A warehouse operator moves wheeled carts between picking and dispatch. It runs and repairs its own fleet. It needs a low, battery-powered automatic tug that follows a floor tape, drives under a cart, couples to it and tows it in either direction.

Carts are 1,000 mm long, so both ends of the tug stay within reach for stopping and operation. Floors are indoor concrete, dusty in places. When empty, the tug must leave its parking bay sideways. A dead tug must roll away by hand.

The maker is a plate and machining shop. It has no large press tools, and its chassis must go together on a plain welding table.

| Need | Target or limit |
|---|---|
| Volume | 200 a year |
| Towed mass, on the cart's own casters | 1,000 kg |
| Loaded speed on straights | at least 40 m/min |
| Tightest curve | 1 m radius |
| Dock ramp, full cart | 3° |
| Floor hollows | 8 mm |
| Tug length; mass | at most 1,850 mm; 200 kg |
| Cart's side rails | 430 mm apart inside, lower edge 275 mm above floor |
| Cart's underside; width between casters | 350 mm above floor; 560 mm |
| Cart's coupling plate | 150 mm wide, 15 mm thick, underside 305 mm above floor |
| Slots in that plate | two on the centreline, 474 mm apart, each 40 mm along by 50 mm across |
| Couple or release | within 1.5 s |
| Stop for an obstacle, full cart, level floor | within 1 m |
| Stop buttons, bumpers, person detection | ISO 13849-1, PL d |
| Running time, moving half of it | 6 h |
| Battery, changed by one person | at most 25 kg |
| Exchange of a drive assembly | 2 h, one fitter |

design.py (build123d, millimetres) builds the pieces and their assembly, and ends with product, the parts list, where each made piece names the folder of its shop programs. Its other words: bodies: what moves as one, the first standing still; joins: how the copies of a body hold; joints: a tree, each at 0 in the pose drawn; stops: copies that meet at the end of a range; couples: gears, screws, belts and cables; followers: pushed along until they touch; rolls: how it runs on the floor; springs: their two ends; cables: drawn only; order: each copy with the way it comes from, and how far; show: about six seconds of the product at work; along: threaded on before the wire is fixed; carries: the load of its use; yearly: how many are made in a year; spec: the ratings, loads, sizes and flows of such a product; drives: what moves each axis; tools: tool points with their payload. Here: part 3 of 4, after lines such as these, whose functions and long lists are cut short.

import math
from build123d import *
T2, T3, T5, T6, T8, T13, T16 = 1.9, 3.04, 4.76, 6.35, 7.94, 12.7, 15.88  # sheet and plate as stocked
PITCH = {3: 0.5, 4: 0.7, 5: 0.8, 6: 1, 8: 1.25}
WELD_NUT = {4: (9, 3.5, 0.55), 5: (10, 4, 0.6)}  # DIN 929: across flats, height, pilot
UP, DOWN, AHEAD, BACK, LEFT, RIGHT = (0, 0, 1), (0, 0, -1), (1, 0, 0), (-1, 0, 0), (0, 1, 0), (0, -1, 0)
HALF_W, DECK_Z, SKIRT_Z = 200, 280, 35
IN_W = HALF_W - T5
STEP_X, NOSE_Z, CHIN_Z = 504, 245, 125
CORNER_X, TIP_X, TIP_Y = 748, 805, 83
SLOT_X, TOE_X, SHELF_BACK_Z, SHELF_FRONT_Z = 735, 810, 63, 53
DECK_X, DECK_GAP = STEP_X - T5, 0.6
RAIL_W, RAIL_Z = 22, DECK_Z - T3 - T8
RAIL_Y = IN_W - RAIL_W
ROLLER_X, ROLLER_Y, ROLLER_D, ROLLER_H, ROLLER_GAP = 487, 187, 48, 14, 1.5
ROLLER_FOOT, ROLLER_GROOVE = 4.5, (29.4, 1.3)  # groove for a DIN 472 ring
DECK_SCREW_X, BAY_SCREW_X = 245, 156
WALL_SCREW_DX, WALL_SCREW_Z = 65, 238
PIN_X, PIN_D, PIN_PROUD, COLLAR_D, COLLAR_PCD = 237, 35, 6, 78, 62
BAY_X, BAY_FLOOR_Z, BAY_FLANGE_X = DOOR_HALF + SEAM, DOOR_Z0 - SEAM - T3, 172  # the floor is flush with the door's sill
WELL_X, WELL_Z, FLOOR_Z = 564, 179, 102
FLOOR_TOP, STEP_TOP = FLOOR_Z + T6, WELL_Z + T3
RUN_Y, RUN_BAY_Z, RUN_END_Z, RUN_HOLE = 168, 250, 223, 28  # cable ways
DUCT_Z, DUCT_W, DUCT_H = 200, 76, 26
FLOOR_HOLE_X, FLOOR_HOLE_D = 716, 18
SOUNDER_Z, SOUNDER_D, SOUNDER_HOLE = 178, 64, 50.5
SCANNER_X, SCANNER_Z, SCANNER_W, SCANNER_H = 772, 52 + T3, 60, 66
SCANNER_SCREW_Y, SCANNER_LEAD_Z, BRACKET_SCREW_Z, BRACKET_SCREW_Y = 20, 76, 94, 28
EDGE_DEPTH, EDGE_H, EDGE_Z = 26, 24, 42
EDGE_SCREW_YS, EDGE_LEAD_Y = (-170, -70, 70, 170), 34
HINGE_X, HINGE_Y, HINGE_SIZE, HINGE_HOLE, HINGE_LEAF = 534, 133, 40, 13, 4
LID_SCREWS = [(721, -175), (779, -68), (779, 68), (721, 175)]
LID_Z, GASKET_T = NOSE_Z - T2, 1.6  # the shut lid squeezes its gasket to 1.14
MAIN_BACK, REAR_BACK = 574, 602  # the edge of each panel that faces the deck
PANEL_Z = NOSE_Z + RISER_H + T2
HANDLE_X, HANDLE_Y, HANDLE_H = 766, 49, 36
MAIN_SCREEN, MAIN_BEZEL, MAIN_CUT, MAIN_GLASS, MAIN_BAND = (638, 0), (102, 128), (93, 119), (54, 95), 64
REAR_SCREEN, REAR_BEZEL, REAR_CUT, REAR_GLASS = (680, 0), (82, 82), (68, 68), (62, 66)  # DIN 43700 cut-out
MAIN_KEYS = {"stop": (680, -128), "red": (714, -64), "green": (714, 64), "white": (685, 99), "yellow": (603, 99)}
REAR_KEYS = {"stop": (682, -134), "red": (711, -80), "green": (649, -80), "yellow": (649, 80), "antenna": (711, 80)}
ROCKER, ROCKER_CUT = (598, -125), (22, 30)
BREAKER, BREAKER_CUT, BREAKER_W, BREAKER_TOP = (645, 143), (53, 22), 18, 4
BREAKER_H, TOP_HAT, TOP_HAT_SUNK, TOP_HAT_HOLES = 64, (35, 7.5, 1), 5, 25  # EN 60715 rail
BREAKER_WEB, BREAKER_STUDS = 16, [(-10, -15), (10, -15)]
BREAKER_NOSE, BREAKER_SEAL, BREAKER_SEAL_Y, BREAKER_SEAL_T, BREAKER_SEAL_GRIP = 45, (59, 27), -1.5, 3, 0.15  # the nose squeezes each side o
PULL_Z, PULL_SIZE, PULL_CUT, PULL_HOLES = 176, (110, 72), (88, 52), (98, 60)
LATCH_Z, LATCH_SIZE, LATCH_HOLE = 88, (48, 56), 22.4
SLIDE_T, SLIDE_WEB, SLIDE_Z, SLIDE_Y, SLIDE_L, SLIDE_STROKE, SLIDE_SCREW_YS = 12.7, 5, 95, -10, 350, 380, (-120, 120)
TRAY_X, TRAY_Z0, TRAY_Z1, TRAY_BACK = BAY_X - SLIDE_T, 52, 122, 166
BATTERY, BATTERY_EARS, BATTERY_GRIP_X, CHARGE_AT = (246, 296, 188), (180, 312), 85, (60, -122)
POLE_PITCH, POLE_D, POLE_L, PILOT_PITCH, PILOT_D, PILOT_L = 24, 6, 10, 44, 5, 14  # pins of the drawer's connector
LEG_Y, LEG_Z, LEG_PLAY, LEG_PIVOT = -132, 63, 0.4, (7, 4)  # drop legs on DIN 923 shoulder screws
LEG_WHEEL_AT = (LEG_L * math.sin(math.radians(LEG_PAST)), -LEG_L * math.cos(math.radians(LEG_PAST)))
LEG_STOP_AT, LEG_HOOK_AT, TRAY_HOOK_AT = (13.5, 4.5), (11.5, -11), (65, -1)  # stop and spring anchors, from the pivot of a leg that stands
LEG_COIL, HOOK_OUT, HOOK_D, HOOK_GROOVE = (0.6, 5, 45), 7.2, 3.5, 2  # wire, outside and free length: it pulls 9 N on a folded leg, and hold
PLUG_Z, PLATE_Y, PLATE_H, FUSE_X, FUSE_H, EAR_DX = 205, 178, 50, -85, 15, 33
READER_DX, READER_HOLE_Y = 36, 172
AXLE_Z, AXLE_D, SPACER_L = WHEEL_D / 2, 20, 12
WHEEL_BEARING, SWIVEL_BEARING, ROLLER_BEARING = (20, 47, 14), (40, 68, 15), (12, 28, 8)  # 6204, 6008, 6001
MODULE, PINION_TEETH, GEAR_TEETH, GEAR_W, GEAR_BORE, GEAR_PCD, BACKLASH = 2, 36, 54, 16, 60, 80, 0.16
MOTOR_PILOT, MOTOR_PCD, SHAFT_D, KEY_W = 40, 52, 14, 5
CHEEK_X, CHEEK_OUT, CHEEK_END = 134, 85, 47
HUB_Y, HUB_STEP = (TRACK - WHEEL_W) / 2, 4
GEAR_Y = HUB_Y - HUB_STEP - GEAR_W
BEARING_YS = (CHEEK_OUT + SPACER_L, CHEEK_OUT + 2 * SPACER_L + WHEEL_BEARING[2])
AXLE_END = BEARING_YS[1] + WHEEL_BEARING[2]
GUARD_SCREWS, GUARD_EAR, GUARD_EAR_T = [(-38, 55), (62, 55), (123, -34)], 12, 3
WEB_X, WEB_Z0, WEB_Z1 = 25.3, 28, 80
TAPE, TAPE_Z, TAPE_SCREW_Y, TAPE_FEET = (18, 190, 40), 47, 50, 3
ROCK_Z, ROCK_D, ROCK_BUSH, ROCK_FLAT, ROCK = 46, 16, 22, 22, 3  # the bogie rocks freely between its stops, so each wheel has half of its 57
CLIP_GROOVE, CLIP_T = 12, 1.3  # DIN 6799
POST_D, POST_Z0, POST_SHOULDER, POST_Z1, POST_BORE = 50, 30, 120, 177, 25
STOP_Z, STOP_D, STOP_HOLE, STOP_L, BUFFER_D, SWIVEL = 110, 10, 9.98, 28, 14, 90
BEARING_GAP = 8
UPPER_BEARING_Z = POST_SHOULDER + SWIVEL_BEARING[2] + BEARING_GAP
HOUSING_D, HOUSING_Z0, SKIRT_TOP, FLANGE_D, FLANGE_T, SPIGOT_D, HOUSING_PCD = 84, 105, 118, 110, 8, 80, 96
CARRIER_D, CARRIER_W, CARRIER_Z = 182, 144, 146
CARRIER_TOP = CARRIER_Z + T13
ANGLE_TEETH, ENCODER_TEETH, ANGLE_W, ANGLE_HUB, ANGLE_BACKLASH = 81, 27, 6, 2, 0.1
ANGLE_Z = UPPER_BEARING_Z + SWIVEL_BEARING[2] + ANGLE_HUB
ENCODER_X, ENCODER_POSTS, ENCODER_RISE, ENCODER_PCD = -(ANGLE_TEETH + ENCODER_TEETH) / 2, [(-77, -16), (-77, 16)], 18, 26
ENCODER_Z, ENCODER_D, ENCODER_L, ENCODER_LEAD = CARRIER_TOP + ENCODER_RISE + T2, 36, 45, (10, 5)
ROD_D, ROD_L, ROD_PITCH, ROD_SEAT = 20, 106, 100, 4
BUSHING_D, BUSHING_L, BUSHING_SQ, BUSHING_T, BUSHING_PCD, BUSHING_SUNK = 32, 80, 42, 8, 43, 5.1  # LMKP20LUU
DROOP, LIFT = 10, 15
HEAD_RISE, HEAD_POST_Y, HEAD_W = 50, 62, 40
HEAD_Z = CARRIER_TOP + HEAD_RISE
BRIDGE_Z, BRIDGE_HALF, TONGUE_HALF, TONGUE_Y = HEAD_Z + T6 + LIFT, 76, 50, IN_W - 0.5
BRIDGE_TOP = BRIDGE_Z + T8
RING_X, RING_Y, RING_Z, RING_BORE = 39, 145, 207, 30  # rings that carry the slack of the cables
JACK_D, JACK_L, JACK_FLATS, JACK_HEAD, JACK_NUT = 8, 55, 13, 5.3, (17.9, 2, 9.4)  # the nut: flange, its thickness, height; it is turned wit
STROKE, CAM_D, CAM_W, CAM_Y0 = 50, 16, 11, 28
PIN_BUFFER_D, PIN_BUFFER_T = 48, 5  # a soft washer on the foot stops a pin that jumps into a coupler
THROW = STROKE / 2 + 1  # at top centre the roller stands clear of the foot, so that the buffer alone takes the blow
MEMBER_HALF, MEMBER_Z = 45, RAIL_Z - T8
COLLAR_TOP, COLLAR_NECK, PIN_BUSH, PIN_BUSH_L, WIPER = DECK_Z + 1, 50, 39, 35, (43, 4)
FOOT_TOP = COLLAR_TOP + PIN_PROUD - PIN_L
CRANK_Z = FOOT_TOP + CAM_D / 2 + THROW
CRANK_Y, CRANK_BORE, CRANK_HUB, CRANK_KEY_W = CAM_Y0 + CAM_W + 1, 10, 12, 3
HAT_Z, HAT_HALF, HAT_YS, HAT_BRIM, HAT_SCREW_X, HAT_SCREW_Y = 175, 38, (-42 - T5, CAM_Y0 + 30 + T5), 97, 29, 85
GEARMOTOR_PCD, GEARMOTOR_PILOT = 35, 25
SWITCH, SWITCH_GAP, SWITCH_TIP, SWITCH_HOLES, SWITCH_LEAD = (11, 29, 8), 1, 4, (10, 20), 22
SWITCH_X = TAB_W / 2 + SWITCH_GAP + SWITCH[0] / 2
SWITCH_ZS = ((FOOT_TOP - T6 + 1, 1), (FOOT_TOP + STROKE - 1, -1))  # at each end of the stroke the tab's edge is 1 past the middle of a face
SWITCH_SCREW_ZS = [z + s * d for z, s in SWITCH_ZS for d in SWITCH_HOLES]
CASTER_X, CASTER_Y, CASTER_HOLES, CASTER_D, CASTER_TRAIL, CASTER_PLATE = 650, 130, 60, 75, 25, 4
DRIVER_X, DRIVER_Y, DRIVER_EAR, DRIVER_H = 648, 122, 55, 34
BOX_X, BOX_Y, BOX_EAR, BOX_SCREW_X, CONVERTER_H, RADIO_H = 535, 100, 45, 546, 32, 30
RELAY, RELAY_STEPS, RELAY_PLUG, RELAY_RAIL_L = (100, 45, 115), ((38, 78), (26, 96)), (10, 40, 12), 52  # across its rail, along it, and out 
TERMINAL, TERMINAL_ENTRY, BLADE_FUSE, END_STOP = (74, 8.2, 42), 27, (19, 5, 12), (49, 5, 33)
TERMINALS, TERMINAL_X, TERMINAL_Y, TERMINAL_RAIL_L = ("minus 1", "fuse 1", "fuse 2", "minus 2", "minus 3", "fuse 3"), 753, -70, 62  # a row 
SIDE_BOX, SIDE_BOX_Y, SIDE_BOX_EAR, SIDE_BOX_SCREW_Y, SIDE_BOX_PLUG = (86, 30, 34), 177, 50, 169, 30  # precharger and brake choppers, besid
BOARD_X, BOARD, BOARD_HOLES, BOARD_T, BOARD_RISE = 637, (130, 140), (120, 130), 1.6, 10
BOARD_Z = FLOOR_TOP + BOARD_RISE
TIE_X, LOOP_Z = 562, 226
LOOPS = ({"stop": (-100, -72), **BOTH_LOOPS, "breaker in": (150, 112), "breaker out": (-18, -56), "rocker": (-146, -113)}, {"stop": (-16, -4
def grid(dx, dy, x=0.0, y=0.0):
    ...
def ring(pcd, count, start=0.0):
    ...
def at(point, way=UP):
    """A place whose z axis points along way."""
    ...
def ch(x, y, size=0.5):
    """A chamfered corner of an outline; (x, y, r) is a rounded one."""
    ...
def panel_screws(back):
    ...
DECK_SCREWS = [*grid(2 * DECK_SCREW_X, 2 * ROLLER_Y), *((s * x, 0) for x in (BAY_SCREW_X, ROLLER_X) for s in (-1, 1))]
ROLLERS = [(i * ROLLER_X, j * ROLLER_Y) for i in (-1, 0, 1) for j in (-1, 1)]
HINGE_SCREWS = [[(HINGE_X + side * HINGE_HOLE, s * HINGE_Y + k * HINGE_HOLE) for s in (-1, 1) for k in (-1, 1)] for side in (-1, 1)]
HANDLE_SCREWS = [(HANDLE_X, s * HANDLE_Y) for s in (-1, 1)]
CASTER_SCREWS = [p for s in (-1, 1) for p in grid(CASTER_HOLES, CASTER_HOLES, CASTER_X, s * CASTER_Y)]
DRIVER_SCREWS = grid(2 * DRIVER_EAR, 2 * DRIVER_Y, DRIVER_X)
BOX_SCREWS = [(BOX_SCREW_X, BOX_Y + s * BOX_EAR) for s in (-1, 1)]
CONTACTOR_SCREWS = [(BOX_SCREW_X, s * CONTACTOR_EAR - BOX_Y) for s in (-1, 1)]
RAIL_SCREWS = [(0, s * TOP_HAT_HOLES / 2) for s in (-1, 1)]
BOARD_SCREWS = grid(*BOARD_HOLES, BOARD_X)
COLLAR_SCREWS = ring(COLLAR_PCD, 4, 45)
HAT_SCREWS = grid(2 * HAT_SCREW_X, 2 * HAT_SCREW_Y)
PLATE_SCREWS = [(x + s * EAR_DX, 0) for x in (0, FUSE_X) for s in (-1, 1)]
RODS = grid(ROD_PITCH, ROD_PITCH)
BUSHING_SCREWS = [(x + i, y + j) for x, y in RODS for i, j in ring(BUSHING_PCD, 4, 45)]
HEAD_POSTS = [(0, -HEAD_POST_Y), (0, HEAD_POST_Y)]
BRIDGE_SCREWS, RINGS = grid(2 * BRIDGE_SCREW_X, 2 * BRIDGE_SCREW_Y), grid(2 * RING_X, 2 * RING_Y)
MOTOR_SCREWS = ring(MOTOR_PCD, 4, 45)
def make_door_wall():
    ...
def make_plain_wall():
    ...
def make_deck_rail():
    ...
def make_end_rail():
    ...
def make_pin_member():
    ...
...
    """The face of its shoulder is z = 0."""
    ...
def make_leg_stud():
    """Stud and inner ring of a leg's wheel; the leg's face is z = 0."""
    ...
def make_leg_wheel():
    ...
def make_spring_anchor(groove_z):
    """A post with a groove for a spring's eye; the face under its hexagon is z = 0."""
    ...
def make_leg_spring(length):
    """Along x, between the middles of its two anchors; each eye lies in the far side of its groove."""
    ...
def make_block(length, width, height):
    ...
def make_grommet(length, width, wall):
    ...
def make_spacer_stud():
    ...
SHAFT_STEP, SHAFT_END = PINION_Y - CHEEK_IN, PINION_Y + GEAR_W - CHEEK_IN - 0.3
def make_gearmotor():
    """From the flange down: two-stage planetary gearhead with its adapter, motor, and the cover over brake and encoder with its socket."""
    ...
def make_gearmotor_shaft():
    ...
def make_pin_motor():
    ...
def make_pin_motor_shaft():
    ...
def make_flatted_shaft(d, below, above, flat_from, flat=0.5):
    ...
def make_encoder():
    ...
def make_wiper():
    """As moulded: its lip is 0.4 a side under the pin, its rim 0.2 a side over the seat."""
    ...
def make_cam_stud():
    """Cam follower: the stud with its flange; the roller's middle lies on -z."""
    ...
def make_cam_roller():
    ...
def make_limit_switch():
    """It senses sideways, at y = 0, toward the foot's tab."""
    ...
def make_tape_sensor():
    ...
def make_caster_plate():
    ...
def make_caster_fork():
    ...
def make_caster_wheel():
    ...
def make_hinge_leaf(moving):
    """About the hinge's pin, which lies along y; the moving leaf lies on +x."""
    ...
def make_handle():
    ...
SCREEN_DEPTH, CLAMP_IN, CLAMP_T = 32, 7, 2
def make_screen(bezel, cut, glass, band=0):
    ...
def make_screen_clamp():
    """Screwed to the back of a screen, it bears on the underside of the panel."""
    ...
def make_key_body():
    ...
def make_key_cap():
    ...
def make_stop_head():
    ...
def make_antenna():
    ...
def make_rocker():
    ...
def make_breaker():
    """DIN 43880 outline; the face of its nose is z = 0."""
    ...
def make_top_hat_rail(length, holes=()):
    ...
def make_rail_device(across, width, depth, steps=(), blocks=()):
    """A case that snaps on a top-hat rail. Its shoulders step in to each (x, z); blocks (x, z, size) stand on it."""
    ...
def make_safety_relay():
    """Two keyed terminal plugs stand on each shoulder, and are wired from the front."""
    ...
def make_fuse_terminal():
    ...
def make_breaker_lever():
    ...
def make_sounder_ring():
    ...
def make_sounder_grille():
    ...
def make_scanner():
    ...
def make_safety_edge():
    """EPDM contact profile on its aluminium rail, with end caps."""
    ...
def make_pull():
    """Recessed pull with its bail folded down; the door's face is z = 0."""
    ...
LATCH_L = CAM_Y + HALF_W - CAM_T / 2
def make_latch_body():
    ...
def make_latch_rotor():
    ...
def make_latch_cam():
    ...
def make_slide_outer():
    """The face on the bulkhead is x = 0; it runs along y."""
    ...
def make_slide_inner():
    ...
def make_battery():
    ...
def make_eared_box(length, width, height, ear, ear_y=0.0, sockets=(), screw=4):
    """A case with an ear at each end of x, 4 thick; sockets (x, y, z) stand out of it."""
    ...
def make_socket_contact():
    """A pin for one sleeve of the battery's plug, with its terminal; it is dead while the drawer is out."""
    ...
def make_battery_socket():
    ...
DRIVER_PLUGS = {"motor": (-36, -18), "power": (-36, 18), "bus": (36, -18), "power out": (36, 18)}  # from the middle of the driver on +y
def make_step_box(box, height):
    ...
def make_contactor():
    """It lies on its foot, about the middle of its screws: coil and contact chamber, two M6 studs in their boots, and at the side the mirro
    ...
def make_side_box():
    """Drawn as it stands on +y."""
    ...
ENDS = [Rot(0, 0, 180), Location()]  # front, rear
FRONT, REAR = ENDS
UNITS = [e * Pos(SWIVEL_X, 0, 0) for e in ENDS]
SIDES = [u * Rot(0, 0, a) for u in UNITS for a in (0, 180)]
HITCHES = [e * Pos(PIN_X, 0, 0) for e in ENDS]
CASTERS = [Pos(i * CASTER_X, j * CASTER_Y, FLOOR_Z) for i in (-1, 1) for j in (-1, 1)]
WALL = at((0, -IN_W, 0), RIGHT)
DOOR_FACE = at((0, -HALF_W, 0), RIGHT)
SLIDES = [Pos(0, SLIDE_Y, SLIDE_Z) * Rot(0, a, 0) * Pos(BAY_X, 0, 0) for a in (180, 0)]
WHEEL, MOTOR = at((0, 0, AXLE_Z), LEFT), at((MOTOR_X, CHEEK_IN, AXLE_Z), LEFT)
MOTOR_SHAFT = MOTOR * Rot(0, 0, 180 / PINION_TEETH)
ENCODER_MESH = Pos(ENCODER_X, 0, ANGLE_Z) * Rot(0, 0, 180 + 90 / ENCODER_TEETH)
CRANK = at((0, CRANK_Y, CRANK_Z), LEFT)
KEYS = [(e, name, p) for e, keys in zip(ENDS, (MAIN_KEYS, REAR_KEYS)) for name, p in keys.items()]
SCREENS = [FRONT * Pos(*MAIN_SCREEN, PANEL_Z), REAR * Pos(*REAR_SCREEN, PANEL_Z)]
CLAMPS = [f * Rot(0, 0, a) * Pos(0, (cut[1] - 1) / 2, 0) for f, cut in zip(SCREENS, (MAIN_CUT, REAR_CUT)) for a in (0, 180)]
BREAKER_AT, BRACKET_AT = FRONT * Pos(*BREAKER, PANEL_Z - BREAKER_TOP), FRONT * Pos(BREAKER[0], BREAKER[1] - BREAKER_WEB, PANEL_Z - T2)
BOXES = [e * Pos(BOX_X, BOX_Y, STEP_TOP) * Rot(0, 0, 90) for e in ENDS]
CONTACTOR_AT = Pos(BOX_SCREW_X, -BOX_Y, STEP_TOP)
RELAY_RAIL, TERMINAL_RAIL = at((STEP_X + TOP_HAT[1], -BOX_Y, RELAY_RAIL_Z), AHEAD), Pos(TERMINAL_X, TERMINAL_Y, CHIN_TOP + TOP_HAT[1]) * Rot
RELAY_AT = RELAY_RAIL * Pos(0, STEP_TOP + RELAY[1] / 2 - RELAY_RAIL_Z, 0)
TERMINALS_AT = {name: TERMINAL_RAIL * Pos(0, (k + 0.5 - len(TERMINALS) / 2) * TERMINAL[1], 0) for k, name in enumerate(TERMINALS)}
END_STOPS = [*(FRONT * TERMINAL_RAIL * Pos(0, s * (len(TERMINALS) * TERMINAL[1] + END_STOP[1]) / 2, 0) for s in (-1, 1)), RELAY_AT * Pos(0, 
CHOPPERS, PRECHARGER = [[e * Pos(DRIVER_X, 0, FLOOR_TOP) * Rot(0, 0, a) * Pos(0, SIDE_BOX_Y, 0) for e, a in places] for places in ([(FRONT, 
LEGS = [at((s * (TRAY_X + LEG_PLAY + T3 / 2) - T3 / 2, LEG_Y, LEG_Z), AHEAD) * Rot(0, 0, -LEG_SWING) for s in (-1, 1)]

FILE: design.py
LEG_WHEELS = [LEGS[0] * at((*LEG_WHEEL_AT, 0), DOWN), LEGS[1] * at((*LEG_WHEEL_AT, T3), UP)]
LEG_HOOKS = [LEGS[0] * at((*LEG_HOOK_AT, 0), DOWN), LEGS[1] * at((*LEG_HOOK_AT, T3), UP)]
TRAY_HOOKS = [at((s * TRAY_X, LEG_Y + TRAY_HOOK_AT[0], LEG_Z + TRAY_HOOK_AT[1]), (s, 0, 0)) for s in (-1, 1)]
LEG_HOOK_OUT = HOOK_OUT - LEG_PLAY - T3
LEG_SPRINGS = [((a * Pos(0, 0, LEG_HOOK_OUT)).position, (b * Pos(0, 0, HOOK_OUT)).position) for a, b in zip(LEG_HOOKS, TRAY_HOOKS)]
SOUNDER = at((TIP_X, 0, SOUNDER_Z), AHEAD)
PLATE = at((0, PLATE_Y, PLUG_Z), RIGHT)


def put(piece, frames, *places):
    """A copy at each place in each frame."""
    return [f * p * piece for f in frames for p in places or [Location()]]


def level(points, z, way=UP):
    return [at((x, y, z), way) for x, y in points]


def keyed(*names):
    return [e * Pos(*p, PANEL_Z) for e, name, p in KEYS if name in names]


# Every screw goes in with medium threadlocker, which isn't drawn or listed
SCREWS = {
    "Deck screw": ("ISO10642", 4, 10), "Roller screw": ("ISO7380", 8, 25), "Wall screw": ("ISO10642", 5, 12), "Lid screw": ("ISO7380", 4, 8), "Hinge screw": ("ISO10642", 4, 12),
    "Panel screw": ("ISO7380", 3, 16), "Handle screw": ("ISO10642", 5, 12), "Pull screw": ("ISO10642", 4, 10), "Slide screw": ("ISO7380", 4, 8),
    "Tray screw": ("ISO7380", 4, 8), "Battery screw": ("ISO4762", 5, 12), "Socket screw": ("ISO4762", 4, 8), "Reader screw": ("ISO4762", 3, 8), "Edge screw": ("ISO7380", 4, 8),
    "Bracket screw": ("ISO7380", 3, 6), "Scanner screw": ("ISO7380", 4, 8), "Caster screw": ("ISO4762", 6, 10), "Driver screw": ("ISO4762", 4, 10), "Box screw": ("ISO4762", 3, 8),
    "Board screw": ("ISO7380", 3, 6), "Motor screw": ("ISO7380", 5, 16), "Pinion screw": ("ISO4762", 5, 12), "Gear screw": ("ISO7380", 6, 30), "Axle screw": ("ISO4762", 8, 20),
    "Guard screw": ("ISO7380", 4, 8), "Sensor screw": ("ISO4762", 4, 25), "Housing screw": ("ISO4762", 6, 20), "Rod foot screw": ("ISO10642", 8, 20), "Head screw": ("ISO10642", 6, 65),
    "Encoder screw": ("ISO7380", 3, 6), "Encoder plate screw": ("ISO4762", 4, 30), "Encoder set screw": ("ISO4026", 3, 6),
    "Collar screw": ("ISO4762", 6, 12), "Hitch screw": ("ISO4762", 6, 12), "Foot screw": ("ISO10642", 3, 12), "Guide screw": ("ISO10642", 5, 12), "Pin motor screw": ("ISO7380", 4, 10),
    "Crank set screw": ("ISO4026", 5, 8), "Switch screw": ("ISO4762", 3, 12), "Clamp screw": ("ISO4762", 3, 8), "Bushing screw": ("ISO4762", 5, 10), "Bridge screw": ("ISO4762", 6, 20),
    "Leg stop": ("ISO4762", 4, 6), "Side box screw": ("ISO4762", 4, 10), "Contactor screw": ("ISO4762", 4, 8), "Rail screw": ("ISO7380", 4, 6),
}

if __name__ == "__main__":
    screw = {name: make_screw(*size) for name, size in SCREWS.items()}
    wheel_inner, wheel_outer = make_bearing(*WHEEL_BEARING)
    swivel_inner, swivel_outer = make_bearing(*SWIVEL_BEARING, share=0.4)
    roller_inner, roller_outer = make_bearing(*ROLLER_BEARING)
    key_cap = make_key_cap()
    assembly = Compound(children=[
        # chassis
        WALL * make_door_wall(),  # Door wall-1
        FRONT * WALL * make_plain_wall(),  # Plain wall-1
        Pos(0, 0, BAY_FLOOR_Z) * make_bay_floor(),  # Bay floor-1
        PLATE * Pos(0, 0, -T5) * make_socket_plate(),  # Socket plate-1
        *put(make_bay_bulkhead(), ENDS, Pos(BAY_X, 0, 0)),  # Bay bulkhead
        *put(make_deck_rail(), ENDS, Pos(0, RAIL_Y, RAIL_Z)),  # Deck rail
        *put(make_end_rail(), ENDS, Pos(DECK_X, 0, RAIL_Z)),  # End rail
        *put(make_pin_member(), [Pos(s * PIN_X, 0, MEMBER_Z) for s in (-1, 1)]),  # Pin member
        *put(make_pin_rib(), HITCHES, *[Rot(0, 0, a) * at((MEMBER_HALF, 0, RAIL_Z), AHEAD) for a in (0, 180)]),  # Pin rib
        *put(make_bridge_seat(), SIDES, at((0, IN_W, 0), RIGHT)),  # Bridge seat
        *put(make_end_bulkhead(), [at((x, 0, 0), AHEAD) for x in (-STEP_X, DECK_X)]),  # End bulkhead
        *put(make_well_cover(), ENDS),  # Well cover
        *put(make_caster_floor(), [Pos(0, 0, FLOOR_TOP) * Rot(0, 180, 0), Pos(0, 0, FLOOR_Z)]),  # Caster floor
        *put(make_bumper_carrier(), ENDS),  # Bumper carrier
        *put(make_chin_plate(), ENDS, Pos(0, 0, CHIN_Z)),  # Chin plate
        *put(make_nose_face(), ENDS, Pos(0, 0, CHIN_Z + T3)),  # Nose face
        *put(make_nose_top(), ENDS, Pos(0, 0, NOSE_Z - T3)),  # Nose top
        *put(make_lid_ledge(), ENDS, Pos(0, 0, NOSE_Z - T3 - T5)),  # Lid ledge
        # deck and guide rollers
        Pos(0, 0, DECK_Z - T3) * make_deck(),  # Deck-1
        *put(screw["Deck screw"], level(DECK_SCREWS, DECK_Z)),  # Deck screw
        *put(make_weld_nut(4), ENDS, at((BAY_SCREW_X, 0, DECK_Z - 2 * T3), DOWN)),  # Deck nut
        *put(make_roller_bush(), level(ROLLERS, DECK_Z)),  # Roller bush
        *put(roller_inner, level(ROLLERS, DECK_Z + ROLLER_FOOT)),  # Roller bearing inner
        *put(roller_outer, level(ROLLERS, DECK_Z + ROLLER_FOOT)),  # Roller bearing outer
        *put(make_guide_roller(), level(ROLLERS, DECK_Z + ROLLER_GAP)),  # Guide roller
        *put(make_circlip(), level(ROLLERS, DECK_Z + ROLLER_FOOT - 0.05, DOWN)),  # Roller circlip
        *put(screw["Roller screw"], level(ROLLERS, DECK_Z + ROLLER_FOOT + ROLLER_BEARING[2])),  # Roller screw
        # lids and panels
        *put(make_lid_gasket(), ENDS, Pos(0, 0, NOSE_Z - T3)),  # Lid gasket
        FRONT * Pos(0, 0, LID_Z) * make_main_lid(),  # Main lid-1
        REAR * Pos(0, 0, LID_Z) * make_rear_lid(),  # Rear lid-1
        *put(screw["Lid screw"], ENDS, *level(LID_SCREWS, NOSE_Z)),  # Lid screw
        *put(make_hinge_leaf(False), ENDS, *[Pos(HINGE_X, s * HINGE_Y, NOSE_Z + HINGE_LEAF) for s in (-1, 1)]),  # Hinge fixed leaf
        *put(make_hinge_leaf(True), ENDS, *[Pos(HINGE_X, s * HINGE_Y, NOSE_Z + HINGE_LEAF) for s in (-1, 1)]),  # Hinge moving leaf
        *put(screw["Hinge screw"], ENDS, *level(HINGE_SCREWS[0] + HINGE_SCREWS[1], NOSE_Z + HINGE_LEAF)),  # Hinge screw
        *put(make_weld_nut(4), ENDS, *level(HINGE_SCREWS[0], NOSE_Z - T3, DOWN), *level(HINGE_SCREWS[1], LID_Z, DOWN)),  # Hinge nut
        *put(make_cable_clip(), [e * Pos(TIE_X, y, LID_Z) for e, loops in zip(ENDS, LOOPS) for y, _ in loops.values()]),  # Cable clip
        *put(make_handle(), ENDS, Pos(HANDLE_X, 0, NOSE_Z)),  # Handle
        *put(screw["Handle screw"], ENDS, *level(HANDLE_SCREWS, NOSE_Z + 4)),  # Handle screw
        *put(make_weld_nut(5), ENDS, *level(HANDLE_SCREWS, LID_Z, DOWN)),  # Handle nut
        FRONT * Pos(0, 0, NOSE_Z) * make_main_riser(),  # Main riser-1
        REAR * Pos(0, 0, NOSE_Z) * make_rear_riser(),  # Rear riser-1
        FRONT * Pos(0, 0, PANEL_Z - T2) * make_main_panel(),  # Main panel-1
        REAR * Pos(0, 0, PANEL_Z - T2) * make_rear_panel(),  # Rear panel-1
        *put(screw["Panel screw"], [e * p for e, back in zip(ENDS, (MAIN_BACK, REAR_BACK)) for p in level(panel_screws(back), PANEL_Z)]),  # Panel screw
        SCREENS[0] * make_screen(MAIN_BEZEL, MAIN_CUT, MAIN_GLASS, MAIN_BAND),  # Touch screen-1
        SCREENS[0] * Pos(0, 0, 4) * make_block(*MAIN_GLASS, 1),  # Touch screen glass-1
        SCREENS[1] * make_screen(REAR_BEZEL, REAR_CUT, REAR_GLASS),  # Display-1
        SCREENS[1] * Pos(0, 0, 4) * make_block(*REAR_GLASS, 1),  # Display glass-1
        *put(make_screen_clamp(), CLAMPS),  # Screen clamp
        *put(screw["Clamp screw"], CLAMPS, at((0, -CLAMP_IN, -SCREEN_DEPTH - CLAMP_T), DOWN)),  # Clamp screw
        *put(make_key_body(), keyed("stop")),  # Stop button
        *put(make_stop_head(), keyed("stop"), Pos(0, 0, 2)),  # Stop button head
        *put(make_key_body(), keyed("red", "green", "white", "yellow")),  # Push button
        *put(key_cap, keyed("red"), Pos(0, 0, 2)),  # Red cap
        *put(key_cap, keyed("green"), Pos(0, 0, 2)),  # Green cap
        *put(key_cap, keyed("yellow"), Pos(0, 0, 2)),  # Yellow cap
        *put(key_cap, keyed("white"), Pos(0, 0, 2)),  # White cap
        *put(make_antenna(), keyed("antenna")),  # Antenna
        *put(make_nut(22, 25, 3), keyed(*MAIN_KEYS, *REAR_KEYS), Pos(0, 0, -T2 - 3)),  # Button nut
        FRONT * Pos(*ROCKER, PANEL_Z) * make_rocker(),  # Rocker switch-1
        BRACKET_AT * make_breaker_bracket(),  # Breaker bracket-1
        FRONT * Pos(*BREAKER, PANEL_Z - T2 - BREAKER_SEAL_T) * make_breaker_seal(),  # Breaker seal-1
        BREAKER_AT * Pos(0, 0, TOP_HAT_SUNK - BREAKER_H) * make_top_hat_rail(BREAKER_W),  # Breaker rail-1
        BREAKER_AT * make_breaker(),  # Breaker-1
        BREAKER_AT * make_breaker_lever(),  # Breaker lever-1
        *put(make_round([(0, 0), (2, 0), ch(2, 10), (0, 10)]), [BRACKET_AT], *level(BREAKER_STUDS, 0, DOWN)),  # Breaker stud
        *put(make_nut(4, 7, 5), [BRACKET_AT], *level(BREAKER_STUDS, -T2, DOWN)),  # Breaker nut
        # noses
        *put(make_sounder_ring(), ENDS, SOUNDER),  # Sounder
        *put(make_sounder_grille(), ENDS, SOUNDER * Pos(0, 0, 1)),  # Sounder grille
        *put(make_nut(50, 56, 5), ENDS, SOUNDER * Pos(0, 0, -T3 - 5)),  # Sounder nut
        *put(make_scanner_bracket(), ENDS, Pos(SLOT_X, 0, 0)),  # Scanner bracket
        *put(screw["Bracket screw"], ENDS, *[at((SLOT_X - T3, s * BRACKET_SCREW_Y, BRACKET_SCREW_Z), BACK) for s in (-1, 1)]),  # Bracket screw

        *put(make_scanner(), ENDS, Pos(SCANNER_X, 0, SCANNER_Z)),  # Laser scanner
        *put(screw["Scanner screw"], ENDS, *level([(SCANNER_X, s * SCANNER_SCREW_Y) for s in (-1, 1)], SCANNER_Z - T3, DOWN)),  # Scanner screw
        *put(make_safety_edge(), ENDS, Pos(TOE_X, 0, EDGE_Z)),  # Safety edge
        *put(screw["Edge screw"], ENDS, *[at((TOE_X - T3, y, EDGE_Z - 1), BACK) for y in EDGE_SCREW_YS]),  # Edge screw
        *put(make_caster_plate(), CASTERS),  # Caster plate
        *put(make_caster_fork(), CASTERS),  # Caster fork
        *put(make_caster_wheel(), CASTERS, at((CASTER_TRAIL, 0, CASTER_D / 2 - FLOOR_Z), LEFT)),  # Caster wheel
        *put(screw["Caster screw"], ENDS, *level(CASTER_SCREWS, FLOOR_Z - CASTER_PLATE, DOWN)),  # Caster screw
        # electrics
        *put(make_eared_box(98, 74, DRIVER_H, DRIVER_EAR, sockets=[(x, y, DRIVER_H) for x, y in DRIVER_PLUGS.values()]), ENDS, *[Pos(DRIVER_X, s * DRIVER_Y, FLOOR_TOP) for s in (-1, 1)]),  # Motor driver
        *put(screw["Driver screw"], ENDS, *level(DRIVER_SCREWS, FLOOR_TOP + 4)),  # Driver screw
        *put(make_side_box(), CHOPPERS),  # Brake chopper
        *put(make_side_box(), PRECHARGER),  # Precharger
        *put(screw["Side box screw"], CHOPPERS + PRECHARGER, *level([(s * SIDE_BOX_EAR, SIDE_BOX_SCREW_Y - SIDE_BOX_Y) for s in (-1, 1)], 4)),  # Side box screw
        *put(make_spacer_stud(), ENDS, *level(BOARD_SCREWS, FLOOR_TOP)),  # Board spacer
        *put(make_control_board(), ENDS, Pos(BOARD_X, 0, BOARD_Z)),  # Control board
        *put(screw["Board screw"], ENDS, *level(BOARD_SCREWS, BOARD_Z + BOARD_T)),  # Board screw
        FRONT * CONTACTOR_AT * make_contactor(),  # Contactor-1
        *put(screw["Contactor screw"], [FRONT], *level(CONTACTOR_SCREWS, STEP_TOP + 4)),  # Contactor screw
        FRONT * TERMINAL_RAIL * make_top_hat_rail(TERMINAL_RAIL_L, RAIL_SCREWS),  # Terminal rail-1
        *put(make_fuse_terminal(), [FRONT], *[p for name, p in TERMINALS_AT.items() if "fuse" in name]),  # Fuse terminal
        *put(make_rail_device(*TERMINAL), [FRONT], *[p for name, p in TERMINALS_AT.items() if "minus" in name]),  # Minus terminal
        RELAY_RAIL * make_top_hat_rail(RELAY_RAIL_L, RAIL_SCREWS),  # Relay rail-1
        RELAY_AT * make_safety_relay(),  # Safety relay-1
        *put(make_rail_device(*END_STOP), END_STOPS),  # End stop
        *put(screw["Rail screw"], [FRONT * TERMINAL_RAIL, RELAY_RAIL], *level(RAIL_SCREWS, TOP_HAT[2] - TOP_HAT[1])),  # Rail screw
        BOXES[0] * make_step_box("Converter", CONVERTER_H),  # Converter-1
        BOXES[1] * make_step_box("Radio", RADIO_H),  # Radio-1
        *put(screw["Box screw"], ENDS, *level(BOX_SCREWS, STEP_TOP + 4)),  # Box screw
        PLATE * make_battery_socket(),  # Battery socket-1
        *put(make_socket_contact(), [PLATE], *[Pos(s * POLE_PITCH / 2, 0, 0) for s in (-1, 1)]),  # Socket contact
        PLATE * Pos(FUSE_X, 0, 0) * make_eared_box(52, 22, FUSE_H, EAR_DX),  # Fuse holder-1
        *put(screw["Socket screw"], [PLATE], *level(PLATE_SCREWS, 4)),  # Socket screw
        at((0, 0, BAY_FLOOR_Z), DOWN) * make_eared_box(60, 80, 14, READER_DX, screw=3),  # Tag reader-1
        *put(screw["Reader screw"], level([(s * READER_DX, 0) for s in (-1, 1)], BAY_FLOOR_Z - 4, DOWN)),  # Reader screw
        *put(make_grommet(RUN_HOLE, RUN_HOLE, T3), [*(e * at((BAY_X, s * RUN_Y, RUN_BAY_Z), AHEAD) for e in ENDS for s in (-1, 1)), Pos(0, READER_HOLE_Y, BAY_FLOOR_Z)]),  # Bay grommet
        *put(make_grommet(RUN_HOLE, RUN_HOLE, T5), ENDS, *[at((DECK_X, s * RUN_Y, RUN_END_Z), AHEAD) for s in (-1, 1)]),  # End grommet
        *put(make_grommet(DUCT_W, DUCT_H, T5), ENDS, at((DECK_X, 0, DUCT_Z), AHEAD)),  # Duct grommet
        *put(make_grommet(FLOOR_HOLE_D, FLOOR_HOLE_D, T6), ENDS, Pos(FLOOR_HOLE_X, 0, FLOOR_Z)),  # Floor grommet
        # battery drawer
        DOOR_FACE * Pos(0, 0, -T3) * make_door(),  # Door-1
        Location() * make_battery_tray(),  # Battery tray-1
        DOOR_FACE * Pos(0, PULL_Z, 0) * make_pull(),  # Door pull-1
        *put(screw["Pull screw"], [DOOR_FACE], *level(grid(*PULL_HOLES, 0, PULL_Z), 2.6)),  # Pull screw
        *put(make_weld_nut(4), [DOOR_FACE], *level(grid(*PULL_HOLES, 0, PULL_Z), -T3, DOWN)),  # Pull nut
        DOOR_FACE * Pos(0, LATCH_Z, 0) * make_latch_body(),  # Latch body-1
        DOOR_FACE * Pos(0, LATCH_Z, 0) * make_latch_rotor(),  # Latch rotor-1
        DOOR_FACE * Pos(0, LATCH_Z, -T3 - 3) * make_nut(22, 25, 3),  # Latch nut-1
        DOOR_FACE * Pos(0, LATCH_Z, -LATCH_L) * make_latch_cam(),  # Latch cam-1
        *put(make_slide_outer(), SLIDES),  # Slide outer
        *put(make_slide_inner(), SLIDES),  # Slide inner
        *put(screw["Slide screw"], ENDS, *[at((BAY_X + T3, y, SLIDE_Z), AHEAD) for y in SLIDE_SCREW_YS]),  # Slide screw
        *put(screw["Tray screw"], ENDS, *[at((TRAY_X - T3, y, SLIDE_Z), BACK) for y in SLIDE_SCREW_YS]),  # Tray screw
        Pos(0, 0, TRAY_Z0 + T3) * make_battery(),  # Battery-1
        *put(screw["Battery screw"], level(grid(*BATTERY_EARS), TRAY_Z0 + T3 + 4)),  # Battery screw
        *put(make_weld_nut(5), level(grid(*BATTERY_EARS), TRAY_Z0, DOWN)),  # Battery nut
        *put(make_drop_leg(), LEGS),  # Drop leg
        *put(make_leg_stud(), LEG_WHEELS),  # Leg wheel stud
        *put(make_leg_wheel(), LEG_WHEELS),  # Leg wheel
        *put(make_shoulder_screw(), [at((s * TRAY_X, LEG_Y, LEG_Z), (s, 0, 0)) for s in (-1, 1)]),  # Leg pivot
        *put(screw["Leg stop"], [at((s * TRAY_X, LEG_Y + LEG_STOP_AT[0], LEG_Z + LEG_STOP_AT[1]), (s, 0, 0)) for s in (-1, 1)]),  # Leg stop
        *put(make_spring_anchor(LEG_HOOK_OUT), LEG_HOOKS),  # Leg anchor
        *put(make_spring_anchor(HOOK_OUT), TRAY_HOOKS),  # Tray anchor
        *[Plane(a, x_dir=b - a, z_dir=AHEAD).location * make_leg_spring((b - a).length) for a, b in LEG_SPRINGS],  # Leg spring
        # bogies
        *put(make_bogie_cheek(), SIDES, at((0, CHEEK_OUT, AXLE_Z), RIGHT)),  # Bogie cheek
        *put(make_bogie_web(), SIDES, at((WEB_X, 0, ROCK_Z), AHEAD)),  # Bogie web
        *put(make_bogie_end(), SIDES, at((CHEEK_X - T5, 0, TAPE_Z), AHEAD)),  # Bogie end
        *put(make_tape_sensor(), SIDES, Pos(CHEEK_X, 0, TAPE_Z)),  # Tape sensor
        *put(screw["Sensor screw"], SIDES, *[at((CHEEK_X + TAPE_FEET + TAPE[0], s * TAPE_SCREW_Y, TAPE_Z), AHEAD) for s in (-1, 1)]),  # Sensor screw
        *put(make_gearmotor(), SIDES, MOTOR),  # Gearmotor
        *put(make_gearmotor_shaft(), SIDES, MOTOR_SHAFT),  # Gearmotor shaft
        *put(screw["Motor screw"], SIDES, *[MOTOR * p for p in level(MOTOR_SCREWS, T6)]),  # Motor screw
        *put(make_pinion(), SIDES, MOTOR_SHAFT * Pos(0, 0, SHAFT_STEP)),  # Pinion
        *put(make_ring(5.3, 20, 1.5), SIDES, MOTOR * Pos(0, 0, SHAFT_STEP + GEAR_W)),  # Pinion washer
        *put(screw["Pinion screw"], SIDES, MOTOR * Pos(0, 0, SHAFT_STEP + GEAR_W + 1.5)),  # Pinion screw
        *put(make_gear_guard(), SIDES, WHEEL * Pos(0, 0, CHEEK_OUT)),  # Gear guard
        *put(screw["Guard screw"], SIDES, *[at((x, CHEEK_OUT + GUARD_EAR_T, AXLE_Z + z), LEFT) for x, z in GUARD_SCREWS]),  # Guard screw
        *put(make_axle(), UNITS, WHEEL * Pos(0, 0, AXLE_SHORT - AXLE_END)),  # Axle
        *put(make_axle_spacer(), SIDES, *[WHEEL * Pos(0, 0, y - SPACER_L) for y in BEARING_YS]),  # Axle spacer
        *put(wheel_inner, SIDES, *[WHEEL * Pos(0, 0, y) for y in BEARING_YS]),  # Wheel bearing inner
        *put(wheel_outer, SIDES, *[WHEEL * Pos(0, 0, y) for y in BEARING_YS]),  # Wheel bearing outer
        *put(make_wheel_hub(), SIDES, WHEEL * Pos(0, 0, HUB_Y)),  # Wheel hub
        *put(make_tyre(), SIDES, WHEEL * Pos(0, 0, HUB_Y)),  # Tyre
        *put(make_wheel_gear(), SIDES, WHEEL * Pos(0, 0, GEAR_Y)),  # Wheel gear
        *put(screw["Gear screw"], SIDES, *[WHEEL * p for p in level(ring(GEAR_PCD, 4), GEAR_Y, DOWN)]),  # Gear screw
        *put(make_ring(8.4, 24, 2), SIDES, WHEEL * Pos(0, 0, AXLE_END)),  # Axle washer
        *put(screw["Axle screw"], SIDES, WHEEL * Pos(0, 0, AXLE_END + 2)),  # Axle screw
        *put(make_rock_pin(), UNITS, at((0, 0, ROCK_Z), AHEAD)),  # Rock pin
        *put(make_clip(), SIDES, at((CLIP_X + 0.025, 0, ROCK_Z), AHEAD) * Rot(0, 0, 90)),  # Rock pin clip
        # swivels
        *put(make_swivel_post(), UNITS),  # Swivel post
        *put(make_post_liner(), UNITS, Pos(0, 0, POST_Z1)),  # Post liner
        *put(make_round([(ROCK_D / 2 + 0.02, -13), ch(ROCK_BUSH / 2 + 0.02, -13), (ROCK_BUSH / 2 + 0.02, 0), (14, 0), (14, 3), (ROCK_D / 2 + 0.02, 3)]), SIDES, at((ROCK_FLAT, 0, ROCK_Z), AHEAD)),  # Rock bush
        *put(make_round([(0, 0), ch(STOP_D / 2, 0, 0.8), ch(STOP_D / 2, STOP_L, 0.8), (0, STOP_L)]), UNITS, at((HOUSING_D / 2 - STOP_L, 0, STOP_Z), AHEAD)),  # Stop pin
        *put(make_ring(STOP_D - 0.3, BUFFER_D, 15), UNITS, at((HOUSING_D / 2 - 16, 0, STOP_Z), AHEAD)),  # Stop buffer
        *put(make_swivel_housing(), UNITS),  # Swivel housing
        *put(screw["Housing screw"], UNITS, *level(ring(HOUSING_PCD, 4), CARRIER_Z - FLANGE_T, DOWN)),  # Housing screw
        *put(swivel_inner, UNITS, Pos(0, 0, POST_SHOULDER), Pos(0, 0, UPPER_BEARING_Z)),  # Swivel bearing inner
        *put(swivel_outer, UNITS, Pos(0, 0, POST_SHOULDER), Pos(0, 0, UPPER_BEARING_Z)),  # Swivel bearing outer
        *put(make_swivel_spacer(), UNITS, Pos(0, 0, UPPER_BEARING_Z - BEARING_GAP)),  # Swivel spacer
        *put(make_block(KEY_W, KEY_W, KEY_L), UNITS, Pos(0, SWIVEL_BEARING[0] / 2 - KEY_SEAT + KEY_W / 2, KEY_Z)),  # Post key
        *put(make_angle_gear(), UNITS, Pos(0, 0, ANGLE_Z) * Rot(0, 0, 90)),  # Angle gear
        *put(make_locknut(), UNITS, Pos(0, 0, NUT_Z)),  # Locknut
        *put(make_encoder_gear(), UNITS, ENCODER_MESH),  # Encoder gear
        *put(screw["Encoder set screw"], UNITS, ENCODER_MESH * at((ENCODER_SHAFT / 2 - 0.5 + 6, 0, ANGLE_W + ENCODER_HUB_L / 2), AHEAD)),  # Encoder set screw
        *put(make_encoder(), UNITS, at((ENCODER_X, 0, ENCODER_Z), DOWN)),  # Encoder
        *put(make_flatted_shaft(ENCODER_SHAFT, 10, 16, 4), UNITS, ENCODER_MESH * at((0, 0, ENCODER_Z - ANGLE_Z), DOWN)),  # Encoder shaft
        *put(make_encoder_plate(), UNITS, Pos(ENCODER_X, 0, ENCODER_Z - T2)),  # Encoder plate
        *put(screw["Encoder screw"], UNITS, *level([(ENCODER_X, s * ENCODER_PCD / 2) for s in (-1, 1)], ENCODER_Z - T2, DOWN)),  # Encoder screw
        *put(make_ring(4.3, 8, ENCODER_RISE), UNITS, *level(ENCODER_POSTS, CARRIER_TOP)),  # Encoder spacer
        *put(screw["Encoder plate screw"], UNITS, *level(ENCODER_POSTS, ENCODER_Z)),  # Encoder plate screw
        # suspensions
        *put(make_carrier(), UNITS, Pos(0, 0, CARRIER_Z)),  # Carrier
        *put(make_guide_rod(), UNITS, *level(RODS, CARRIER_TOP - ROD_SEAT)),  # Guide rod
        *put(screw["Rod foot screw"], UNITS, *level(RODS, CARRIER_Z, DOWN)),  # Rod foot screw
        *put(make_suspension_spring(), UNITS, *level(RODS, CARRIER_TOP)),  # Suspension spring
        *put(make_bridge(), UNITS, Pos(0, 0, BRIDGE_Z)),  # Bridge
        *put(make_ball_bushing(), UNITS, *level(RODS, BRIDGE_TOP)),  # Ball bushing
        *put(screw["Bushing screw"], UNITS, *level(BUSHING_SCREWS, BRIDGE_TOP + BUSHING_T - BUSHING_SUNK)),  # Bushing screw
        *put(make_cable_ring(), UNITS, *level(RINGS, BRIDGE_Z)),  # Cable ring
        *put(make_ring(6.4, 12, HEAD_RISE), UNITS, *level(HEAD_POSTS, CARRIER_TOP)),  # Head spacer
        *put(make_head_plate(), UNITS, Pos(0, 0, HEAD_Z)),  # Head plate
        *put(screw["Head screw"], UNITS, *level(HEAD_POSTS, HEAD_Z + T6)),  # Head screw
        *put(make_jack_screw(), UNITS, at((0, 0, HEAD_Z), DOWN)),  # Jack screw
        *put(make_jack_nut(), UNITS, Pos(0, 0, BRIDGE_TOP + DROOP)),  # Jack nut
        *put(screw["Bridge screw"], UNITS, *level(BRIDGE_SCREWS, BRIDGE_Z, DOWN)),  # Bridge screw
        *put(screw["Wall screw"], SIDES, *[at((s * WALL_SCREW_DX, HALF_W, WALL_SCREW_Z), LEFT) for s in (-1, 1)]),  # Wall screw
        # tow pins
        *put(make_pin_collar(), HITCHES, Pos(0, 0, COLLAR_TOP)),  # Pin collar
        *put(screw["Collar screw"], HITCHES, *level(COLLAR_SCREWS, COLLAR_TOP - COLLAR_BORE_L)),  # Collar screw
        *put(make_ring(PIN_D + 0.04, PIN_BUSH + 0.06, PIN_BUSH_L), HITCHES, Pos(0, 0, COLLAR_TOP - COLLAR_L)),  # Pin bush
        *put(make_wiper(), HITCHES, Pos(0, 0, COLLAR_TOP - WIPER[1])),  # Pin wiper
        *put(make_tow_pin(), HITCHES, Pos(0, 0, FOOT_TOP)),  # Tow pin
        *put(make_ring(PIN_D - 0.5, PIN_BUFFER_D, PIN_BUFFER_T), HITCHES, Pos(0, 0, FOOT_TOP)),  # Pin buffer
        *put(make_pin_foot(), HITCHES, Pos(0, 0, FOOT_TOP - T6)),  # Pin foot
        *put(screw["Foot screw"], HITCHES, *level(PIN_SCREWS, FOOT_TOP - T6, DOWN)),  # Foot screw
        *put(make_pin_spring(), HITCHES, Pos(0, 0, HAT_Z + T5)),  # Pin spring
        *put(make_spring_guide(), HITCHES, Pos(0, 0, HAT_Z + T5)),  # Spring guide
        *put(screw["Guide screw"], HITCHES, at((0, 0, HAT_Z), DOWN)),  # Guide screw
        *put(make_pin_bracket(), HITCHES),  # Pin bracket
        *put(screw["Hitch screw"], HITCHES, *level(HAT_SCREWS, MEMBER_Z - T5, DOWN)),  # Hitch screw
        *put(make_pin_motor(), HITCHES, at((0, HAT_YS[1], CRANK_Z), RIGHT)),  # Pin motor
        *put(make_pin_motor_shaft(), HITCHES, at((0, HAT_YS[1], CRANK_Z), RIGHT)),  # Pin motor shaft
        *put(screw["Pin motor screw"], HITCHES, *[at((x, HAT_YS[1] - T5, CRANK_Z + z), RIGHT) for x, z in ring(GEARMOTOR_PCD, 4)]),  # Pin motor screw
        *put(make_crank(), HITCHES, CRANK),  # Crank
        *put(screw["Crank set screw"], HITCHES, Pos(0, CRANK_Y + T13 / 2, CRANK_Z + CRANK_BORE / 2 + 8)),  # Crank set screw
        *put(make_cam_stud(), HITCHES, CRANK * Pos(0, THROW, 0)),  # Cam stud
        *put(make_cam_roller(), HITCHES, CRANK * Pos(0, THROW, -CAM_W - 1)),  # Cam roller
        *put(make_limit_switch(), HITCHES, *[at((SWITCH_X, HAT_YS[0], z), RIGHT) * Rot(0, 0, 90 - 90 * s) for z, s in SWITCH_ZS]),  # Limit switch
        *put(screw["Switch screw"], HITCHES, *[at((SWITCH_X, HAT_YS[0] - SWITCH[2], z), RIGHT) for z in SWITCH_SCREW_ZS]),  # Switch screw
    ])

# ================================================================ product
END_NAMES = ("front", "rear")
WHITE, ZINC, BLACK, STEEL = "#e4e5e3 paint", "zinc steel", "blackened steel", "steel"
S235, C45 = "mild steel S235", "steel C45"


def some(name, *numbers):
    return [f"{name}-{n}" for n in numbers]


def lot(k, *items):
    """The k-th lot (from 0) of each piece; an item is a name, or (name, copies in a lot)."""
    return [f"{name}-{k * count + n + 1}" for name, count in (i if isinstance(i, tuple) else (i, 1) for i in items) for n in range(count)]


def spot(frame, *point):
    return [round(v, 3) for v in (frame * Pos(*point)).position]


def way(frame, direction):
    return [round(v, 4) for v in (frame * Pos(*direction)).position - frame.position]


def made(name, material, finish, **more):
    return name, {"folder": name.lower().replace(" ", "_"), "material": material, "finish": finish, **more}


def bought(name, what, finish=None, grams=None, **more):
    return name, {"bought": what, **({"finish": finish} if finish else {}), **({"grams": grams} if grams else {}), **more}


def thread(d, start, end, male=False, pitch=None):
    return {"male": male, "d": d, "pitch": pitch or PITCH[d], "from": list(start), "to": list(end)}


def tapped(d, points, z0, z1):
    return [thread(d, (x, y, z0), (x, y, z1)) for x, y in points]


GEARMOTOR = "brushless servo gearmotor 48 V 200 W 3000 rpm, planetary 20:1, with 24 V spring brake and encoder, 60 mm frame"
PIN_MOTOR = "DC planetary gear motor 24 V 60 W 30 rpm 10 N m, 42 mm, keyed shaft, with two-channel Hall encoder"
ENCODER = "absolute encoder 24 V CANopen, multi-turn, 36 mm"
CASTER = "swivel caster 75 x 30 polyurethane, 100 kg, holes on a 60 square"
BUTTON, STOP = "illuminated push button 22 mm 24 V 1 NO", "emergency stop button 22 mm, 40 mm head, 2 NC, twist to release"
HINGE, SLIDE, LATCH = "torque hinge 40 x 40 stainless, 2 N m", "ball-bearing over-travel drawer slide 350 mm, 380 mm stroke, 45 kg, disconnecting, with M4 inserts", "quarter-turn cam latch with detent and heavy steel cam, 5 thick"
SCREEN, DISPLAY = "4.3 inch touch panel 24 V 5 W, RS-485", "3.5 inch status display 24 V 2 W, RS-485"
BREAKER_NAME, SOUNDER_NAME = "DC circuit breaker 1 pole 40 A 60 V", "voice sounder 24 V 3 W, 50 mm panel mount"
DRAWER_SOCKET = "blind-mating drawer connector 2 pole 75 A, pin side with two guide pins, floating 2 mm each way"
LEG_ROLLER = "ball-bearing roller 24 x 7, acetal, with M5 stud"
CAM, SIX008 = "cam follower 16 x 11, stud M6 threaded to its flange", "ball bearing 6008-2RS 40 x 68 x 15"
M22 = [thread(22, (0, 0, 0), (0, 0, -20), True, 1)]
NUT22 = [thread(22, (0, 0, 0), (0, 0, 3), pitch=1)]
screen_threads = lambda cut: tapped(3, [(0, s * ((cut[1] - 1) / 2 - CLAMP_IN)) for s in (-1, 1)], -SCREEN_DEPTH, 7 - SCREEN_DEPTH)
slide_threads = lambda x0, x1: [thread(4, (x0, y - SLIDE_Y, 0), (x1, y - SLIDE_Y, 0)) for y in SLIDE_SCREW_YS]

PIECES = dict([
    *[made(n, S235, WHITE) for n in ("Door wall", "Plain wall", "Bay floor", "Socket plate", "Bay bulkhead", "Deck rail", "End rail", "Pin member", "Pin rib", "Bridge seat", "End bulkhead", "Well cover", "Caster floor", "Bumper carrier",
                                     "Chin plate", "Nose face", "Nose top", "Lid ledge", "Deck", "Main lid", "Rear lid", "Main panel", "Rear panel", "Breaker bracket", "Scanner bracket", "Door", "Battery tray")],
    *[made(n, "acetal (POM)", "#c9cbc9 plastic") for n in ("Main riser", "Rear riser")],
    made("Guide roller", "acetal (POM)", "#f4f2ee plastic"),
    made("Lid gasket", "foam", "black rubber"), made("Breaker seal", "rubber EPDM", "black rubber"),
    *[made(n, S235, "#303234 paint") for n in ("Bogie cheek", "Bogie web", "Bogie end", "Bridge")],
    made("Gear guard", "PA6-GF30", "black plastic"),
    made("Post liner", "acetal (POM)", "black plastic"),
    *[made(n, S235, ZINC) for n in ("Encoder plate", "Pin foot", "Pin bracket", "Crank", "Drop leg")],
    *[made(n, S235, BLACK) for n in ("Carrier", "Head plate")],
    *[made(n, "free-cutting steel 11SMnPb30", ZINC) for n in ("Roller bush", "Axle spacer", "Swivel spacer", "Spring guide")],
    *[made(n, C45, BLACK) for n in ("Axle", "Rock pin", "Swivel housing", "Angle gear", "Pin collar")],
    made("Swivel post", C45, BLACK, threads=[thread(40, (0, 0, POST_Z1), (0, 0, NUT_Z - 1), True, 1.5)]),
    *[made(n, "case-hardening steel 16MnCr5", STEEL) for n in ("Pinion", "Wheel gear")],
    made("Tow pin", "alloy steel 42CrMo4", BLACK),
    made("Guide rod", "hardened shaft steel", STEEL),
    made("Encoder gear", "brass C360", "brass"),
    made("Wheel hub", "aluminium 6061-T6", "aluminium"),
    made("Tyre", "TPU", "#8a7a45 plastic"),
    *[made(n, "spring steel", BLACK) for n in ("Suspension spring", "Pin spring")],
    made("Control board", "FR4", "green"),
    *[bought(n, f"{standard} M{d}x{length}", BLACK if n in ("Hinge screw", "Collar screw") else ZINC) for n, (standard, d, length) in SCREWS.items()],
    *[bought(f"{n} bearing {r}", f"BEARING {size}") for n, size in (("Roller", 6001), ("Wheel", 6204)) for r in ("inner", "outer")],
    bought("Swivel bearing inner", SIX008, STEEL, 70), bought("Swivel bearing outer", SIX008, STEEL, 120),
    bought("Locknut", "self-locking shaft nut KM8 M40x1.5", STEEL, 80, threads=[thread(40, (0, 0, 0), (0, 0, 9), pitch=1.5)]),
    bought("Post key", "parallel key DIN 6885 B 5x5x7", STEEL), bought("Stop pin", f"hardened dowel pin ISO 8734 {STOP_D} m6 x {STOP_L}", STEEL, material="bearing steel 100Cr6"), bought("Rock pin clip", f"DIN6799 {CLIP_GROOVE}"),
    bought("Stop buffer", "polyurethane buffer sleeve 9.7 x 14 x 15", "#c8a030 plastic", material="TPU"),
    bought("Rock bush", "flanged sintered bronze bush ISO 2795 16 x 22 x 16", "bronze", material="sintered bronze"),
    bought("Pin bush", "wrapped PTFE-lined bush ISO 3547 35 x 39 x 35", "bronze", material="phosphor bronze"),
    bought("Pin wiper", "rod wiper 35 x 43 x 4", "black rubber", material="rubber NBR"),
    bought("Pin buffer", "polyurethane buffer washer 34.5 x 48 x 5, 80 Shore A", "#c8a030 plastic", material="TPU"),
    bought("Pinion washer", "large washer 5.3 x 20 x 1.5", ZINC), bought("Axle washer", "large washer ISO 7093 M8", ZINC), bought("Encoder spacer", "spacer sleeve 4.3 x 8 x 18", ZINC),
    bought("Head spacer", f"spacer sleeve 6.4 x 12 x {HEAD_RISE}", ZINC), bought("Ball bushing", "linear ball bushing LMKP20LUU, 20 x 32 x 80, piloted square flange, sealed and greased", STEEL, 260),

    bought("Jack screw", f"ISO4017 M{JACK_D}x{JACK_L}", BLACK), bought("Jack nut", f"nylon-insert flange nut DIN 6926 M{JACK_D}", BLACK, threads=tapped(JACK_D, [(0, 0)], 0, JACK_NUT[2])),
    bought("Cable ring", f"screw-in cable ring M5, {RING_BORE} mm bore", "black plastic", material="PA6", threads=[thread(5, (0, 0, 0), (0, 0, 7), True)]),
    bought("Leg pivot", "shoulder screw DIN 923 M5x4", ZINC, threads=[thread(5, (0, 0, 0), (0, 0, -7), True)]),
    bought("Leg wheel stud", LEG_ROLLER, STEEL, 5, threads=[thread(5, (0, 0, 0), (0, 0, -3), True)]), bought("Leg wheel", LEG_ROLLER, "#f4f2ee plastic", 5, material="acetal (POM)"),
    *[bought(f"{n} anchor", f"grooved spring anchor M3, {out + 2:.0f} long", ZINC, threads=[thread(3, (0, 0, 0), (0, 0, -3), True)]) for n, out in (("Leg", LEG_HOOK_OUT), ("Tray", HOOK_OUT))],
    bought("Leg spring", "extension spring {} x {} x {} with two eyes, 0.21 N/mm, 1.6 N initial tension".format(*LEG_COIL), "stainless steel", 2, material="stainless spring steel 301", flexible=True),
    bought("Gearmotor", GEARMOTOR, "#26282a paint", 2450, threads=tapped(5, MOTOR_SCREWS, 0, -12)),
    bought("Gearmotor shaft", GEARMOTOR, STEEL, 90, threads=tapped(5, [(0, 0)], SHAFT_END, SHAFT_END - 14)),
    bought("Pin motor", PIN_MOTOR, "aluminium", 680, threads=tapped(4, ring(GEARMOTOR_PCD, 4), 0, -8)), bought("Pin motor shaft", PIN_MOTOR, STEEL, 22),
    bought("Encoder", ENCODER, "black plastic", 110, threads=tapped(3, [(0, s * ENCODER_PCD / 2) for s in (-1, 1)], 0, -6)), bought("Encoder shaft", ENCODER, STEEL, 6),
    bought("Cam stud", CAM, STEEL, 11, threads=[thread(6, (0, 0, 0), (0, 0, 15), True)]), bought("Cam roller", CAM, STEEL, 9),
    bought("Limit switch", "inductive limit switch 24 V PNP, flat, 3 mm range", "#e08a1e plastic", 15),
    bought("Tape sensor", "magnetic tape sensor 16 points, 9 to 36 V, CAN, IP65", "black plastic", 220),
    bought("Caster plate", CASTER, ZINC, 260), bought("Caster fork", CASTER, ZINC, 250), bought("Caster wheel", CASTER, "#a03028 plastic", 240, material="TPU"),
    bought("Hinge fixed leaf", HINGE, "#8c8780 metal", material="stainless steel 304"), bought("Hinge moving leaf", HINGE, "#8c8780 metal", material="stainless steel 304"),
    bought("Handle", "bow handle 98 mm centres, stainless", "stainless steel", 80, material="stainless steel 304"),
    bought("Touch screen", SCREEN, "#202022 plastic", 230, threads=screen_threads(MAIN_CUT)), bought("Touch screen glass", SCREEN, "#55585a plastic", 20),
    bought("Display", DISPLAY, "#202022 plastic", 130, threads=screen_threads(REAR_CUT)), bought("Display glass", DISPLAY, "#454b54 plastic", 15),
    bought("Screen clamp", "rear mounting clamp, supplied with the screen", ZINC),
    bought("Stop button", STOP, "#a81820 plastic", 45, threads=M22), bought("Stop button head", STOP, "#c01c24 plastic", 12),
    bought("Push button", BUTTON, "chrome", 35, threads=M22),
    *[bought(f"{n} cap", BUTTON, f"{colour} plastic", 2) for n, colour in (("Red", "#d8343c"), ("Green", "#22a078"), ("Yellow", "#ecd060"), ("White", "#f0f0f0"))],
    bought("Antenna", "wireless LAN puck antenna 2.4 and 5 GHz, 22 mm panel mount, with coaxial lead", "black plastic", 25, threads=M22),
    bought("Button nut", "ring nut M22x1", "chrome", 4, threads=NUT22), bought("Latch nut", "ring nut M22x1", "chrome", 4, threads=NUT22),
    bought("Rocker switch", "snap-in rocker switch 22 x 30, 2 pole, 10 A 60 V DC", "black plastic", 15, material="PA6"),
    bought("Breaker", BREAKER_NAME, "#d8d8d4 plastic", 110), bought("Breaker lever", BREAKER_NAME, "#1c3c78 plastic", 2),
    bought("Breaker rail", "top-hat rail EN 60715 35 x 7.5, 18 long", WHITE, material=S235), bought("Breaker nut", "ISO10511 M4"),
    bought("Breaker stud", "weld stud ISO 13918 M4x10", ZINC, material=S235, threads=[thread(4, (0, 0, 1), (0, 0, 10), True)]),
    *[bought(f"{n} nut", f"hexagon weld nut DIN 929 M{d}", WHITE, material=S235, threads=tapped(d, [(0, 0)], -WELD_NUT[d][2], WELD_NUT[d][1])) for n, d in (("Deck", 4), ("Hinge", 4), ("Pull", 4), ("Handle", 5), ("Battery", 5))],
    bought("Cable clip", "self-adhesive stand-off cable tie mount with its tie", "black plastic", material="PA6"), bought("Roller circlip", "internal circlip DIN 472 28 x 1.2", BLACK, material="spring steel", flexible=True),
    bought("Sounder", SOUNDER_NAME, "chrome", 90, threads=[thread(50, (0, 0, 0), (0, 0, -14), True, 1.5)]), bought("Sounder grille", SOUNDER_NAME, "#b8b8b6 plastic", 6),
    bought("Sounder nut", "ring nut M50x1.5", "black plastic", 8, threads=[thread(50, (0, 0, 0), (0, 0, 5), pitch=1.5)]),
    bought("Laser scanner", "laser obstacle scanner 24 V 3 W, 3 m, 270 deg, with two stop outputs, a warning output and an area input", "black plastic", 200, threads=tapped(4, [(0, s * SCANNER_SCREW_Y) for s in (-1, 1)], 0, 8)),
    bought("Safety edge", "safety contact edge 400 mm, EPDM on aluminium rail, 8.2 kohm, trips at 25 N", "#151515 plastic", 280, threads=[thread(4, (0, y, -1), (8, y, -1)) for y in EDGE_SCREW_YS]),
    bought("Motor driver", "servo driver 48 V 10 A, 25 A peak, CANopen, with two-channel safe torque off and a brake output on its own 24 V input", "#26282a paint", 320),
    bought("Brake chopper", "brake chopper 56 V with its 5 ohm 50 W resistor", "aluminium", 160), bought("Precharger", "precharge module 48 V, 22 ohm, which holds back the contactor's coil until the bus is charged", "black plastic", 90),
    bought("Board spacer", "hexagon spacer M3 x 10, male and female", "brass", 2, threads=[thread(3, (0, 0, 0), (0, 0, -6), True), thread(3, (0, 0, BOARD_RISE), (0, 0, BOARD_RISE - 7))]),
    bought("Contactor", "DC contactor 60 V 80 A, 24 V coil, with mirror contact, two M6 studs and foot, 81 x 37 x 34", "black plastic", 230), bought("Converter", "DC-DC converter 48 V to 24 V 240 W, fused", "aluminium", 280),
    bought("Safety relay", "configurable safety relay 24 V for stop buttons, 8.2 kohm edges and scanners, with two STO outputs, 8 A contacts and contactor monitoring, Cat. 3 PL d, for a top-hat rail, 45 x 100 x 115", "#e8c820 plastic", 320),
    bought("Fuse terminal", "fuse terminal 6 mm2 for a top-hat rail, 8.2 wide, with its blade fuse 58 V to 25 A", "#3a3c3e plastic", 20), bought("Minus terminal", "feed-through terminal 6 mm2 41 A for a top-hat rail, 8.2 wide", "#2040a0 plastic", 16),
    *[bought(f"{n} rail", f"top-hat rail EN 60715 35 x 7.5, perforated, {length} long", ZINC, material=S235) for n, length in (("Relay", RELAY_RAIL_L), ("Terminal", TERMINAL_RAIL_L))],
    bought("End stop", "snap-on end stop for a top-hat rail, 5 wide", "#8a8c90 plastic", 5),
    bought("Radio", "wireless LAN client 24 V 2 W with serial port and antenna socket", "#3a5a8a plastic", 120),
    bought("Battery socket", DRAWER_SOCKET, "#a02820 plastic", 55), bought("Socket contact", DRAWER_SOCKET, "brass", 8, material="brass C360"),
    bought("Fuse holder", "MIDI fuse 40 A 58 V in its holder", "black plastic", 50),
    bought("Tag reader", "RFID tag reader 24 V 1 W, RS-485", "black plastic", 120),
    bought("Battery", "LiFePO4 battery 48 V 40 Ah with protection board, thermistor, 60 A fuse, touch-safe drawer plug, charging socket and two folding handles", "#2c4a78 paint", 22000),
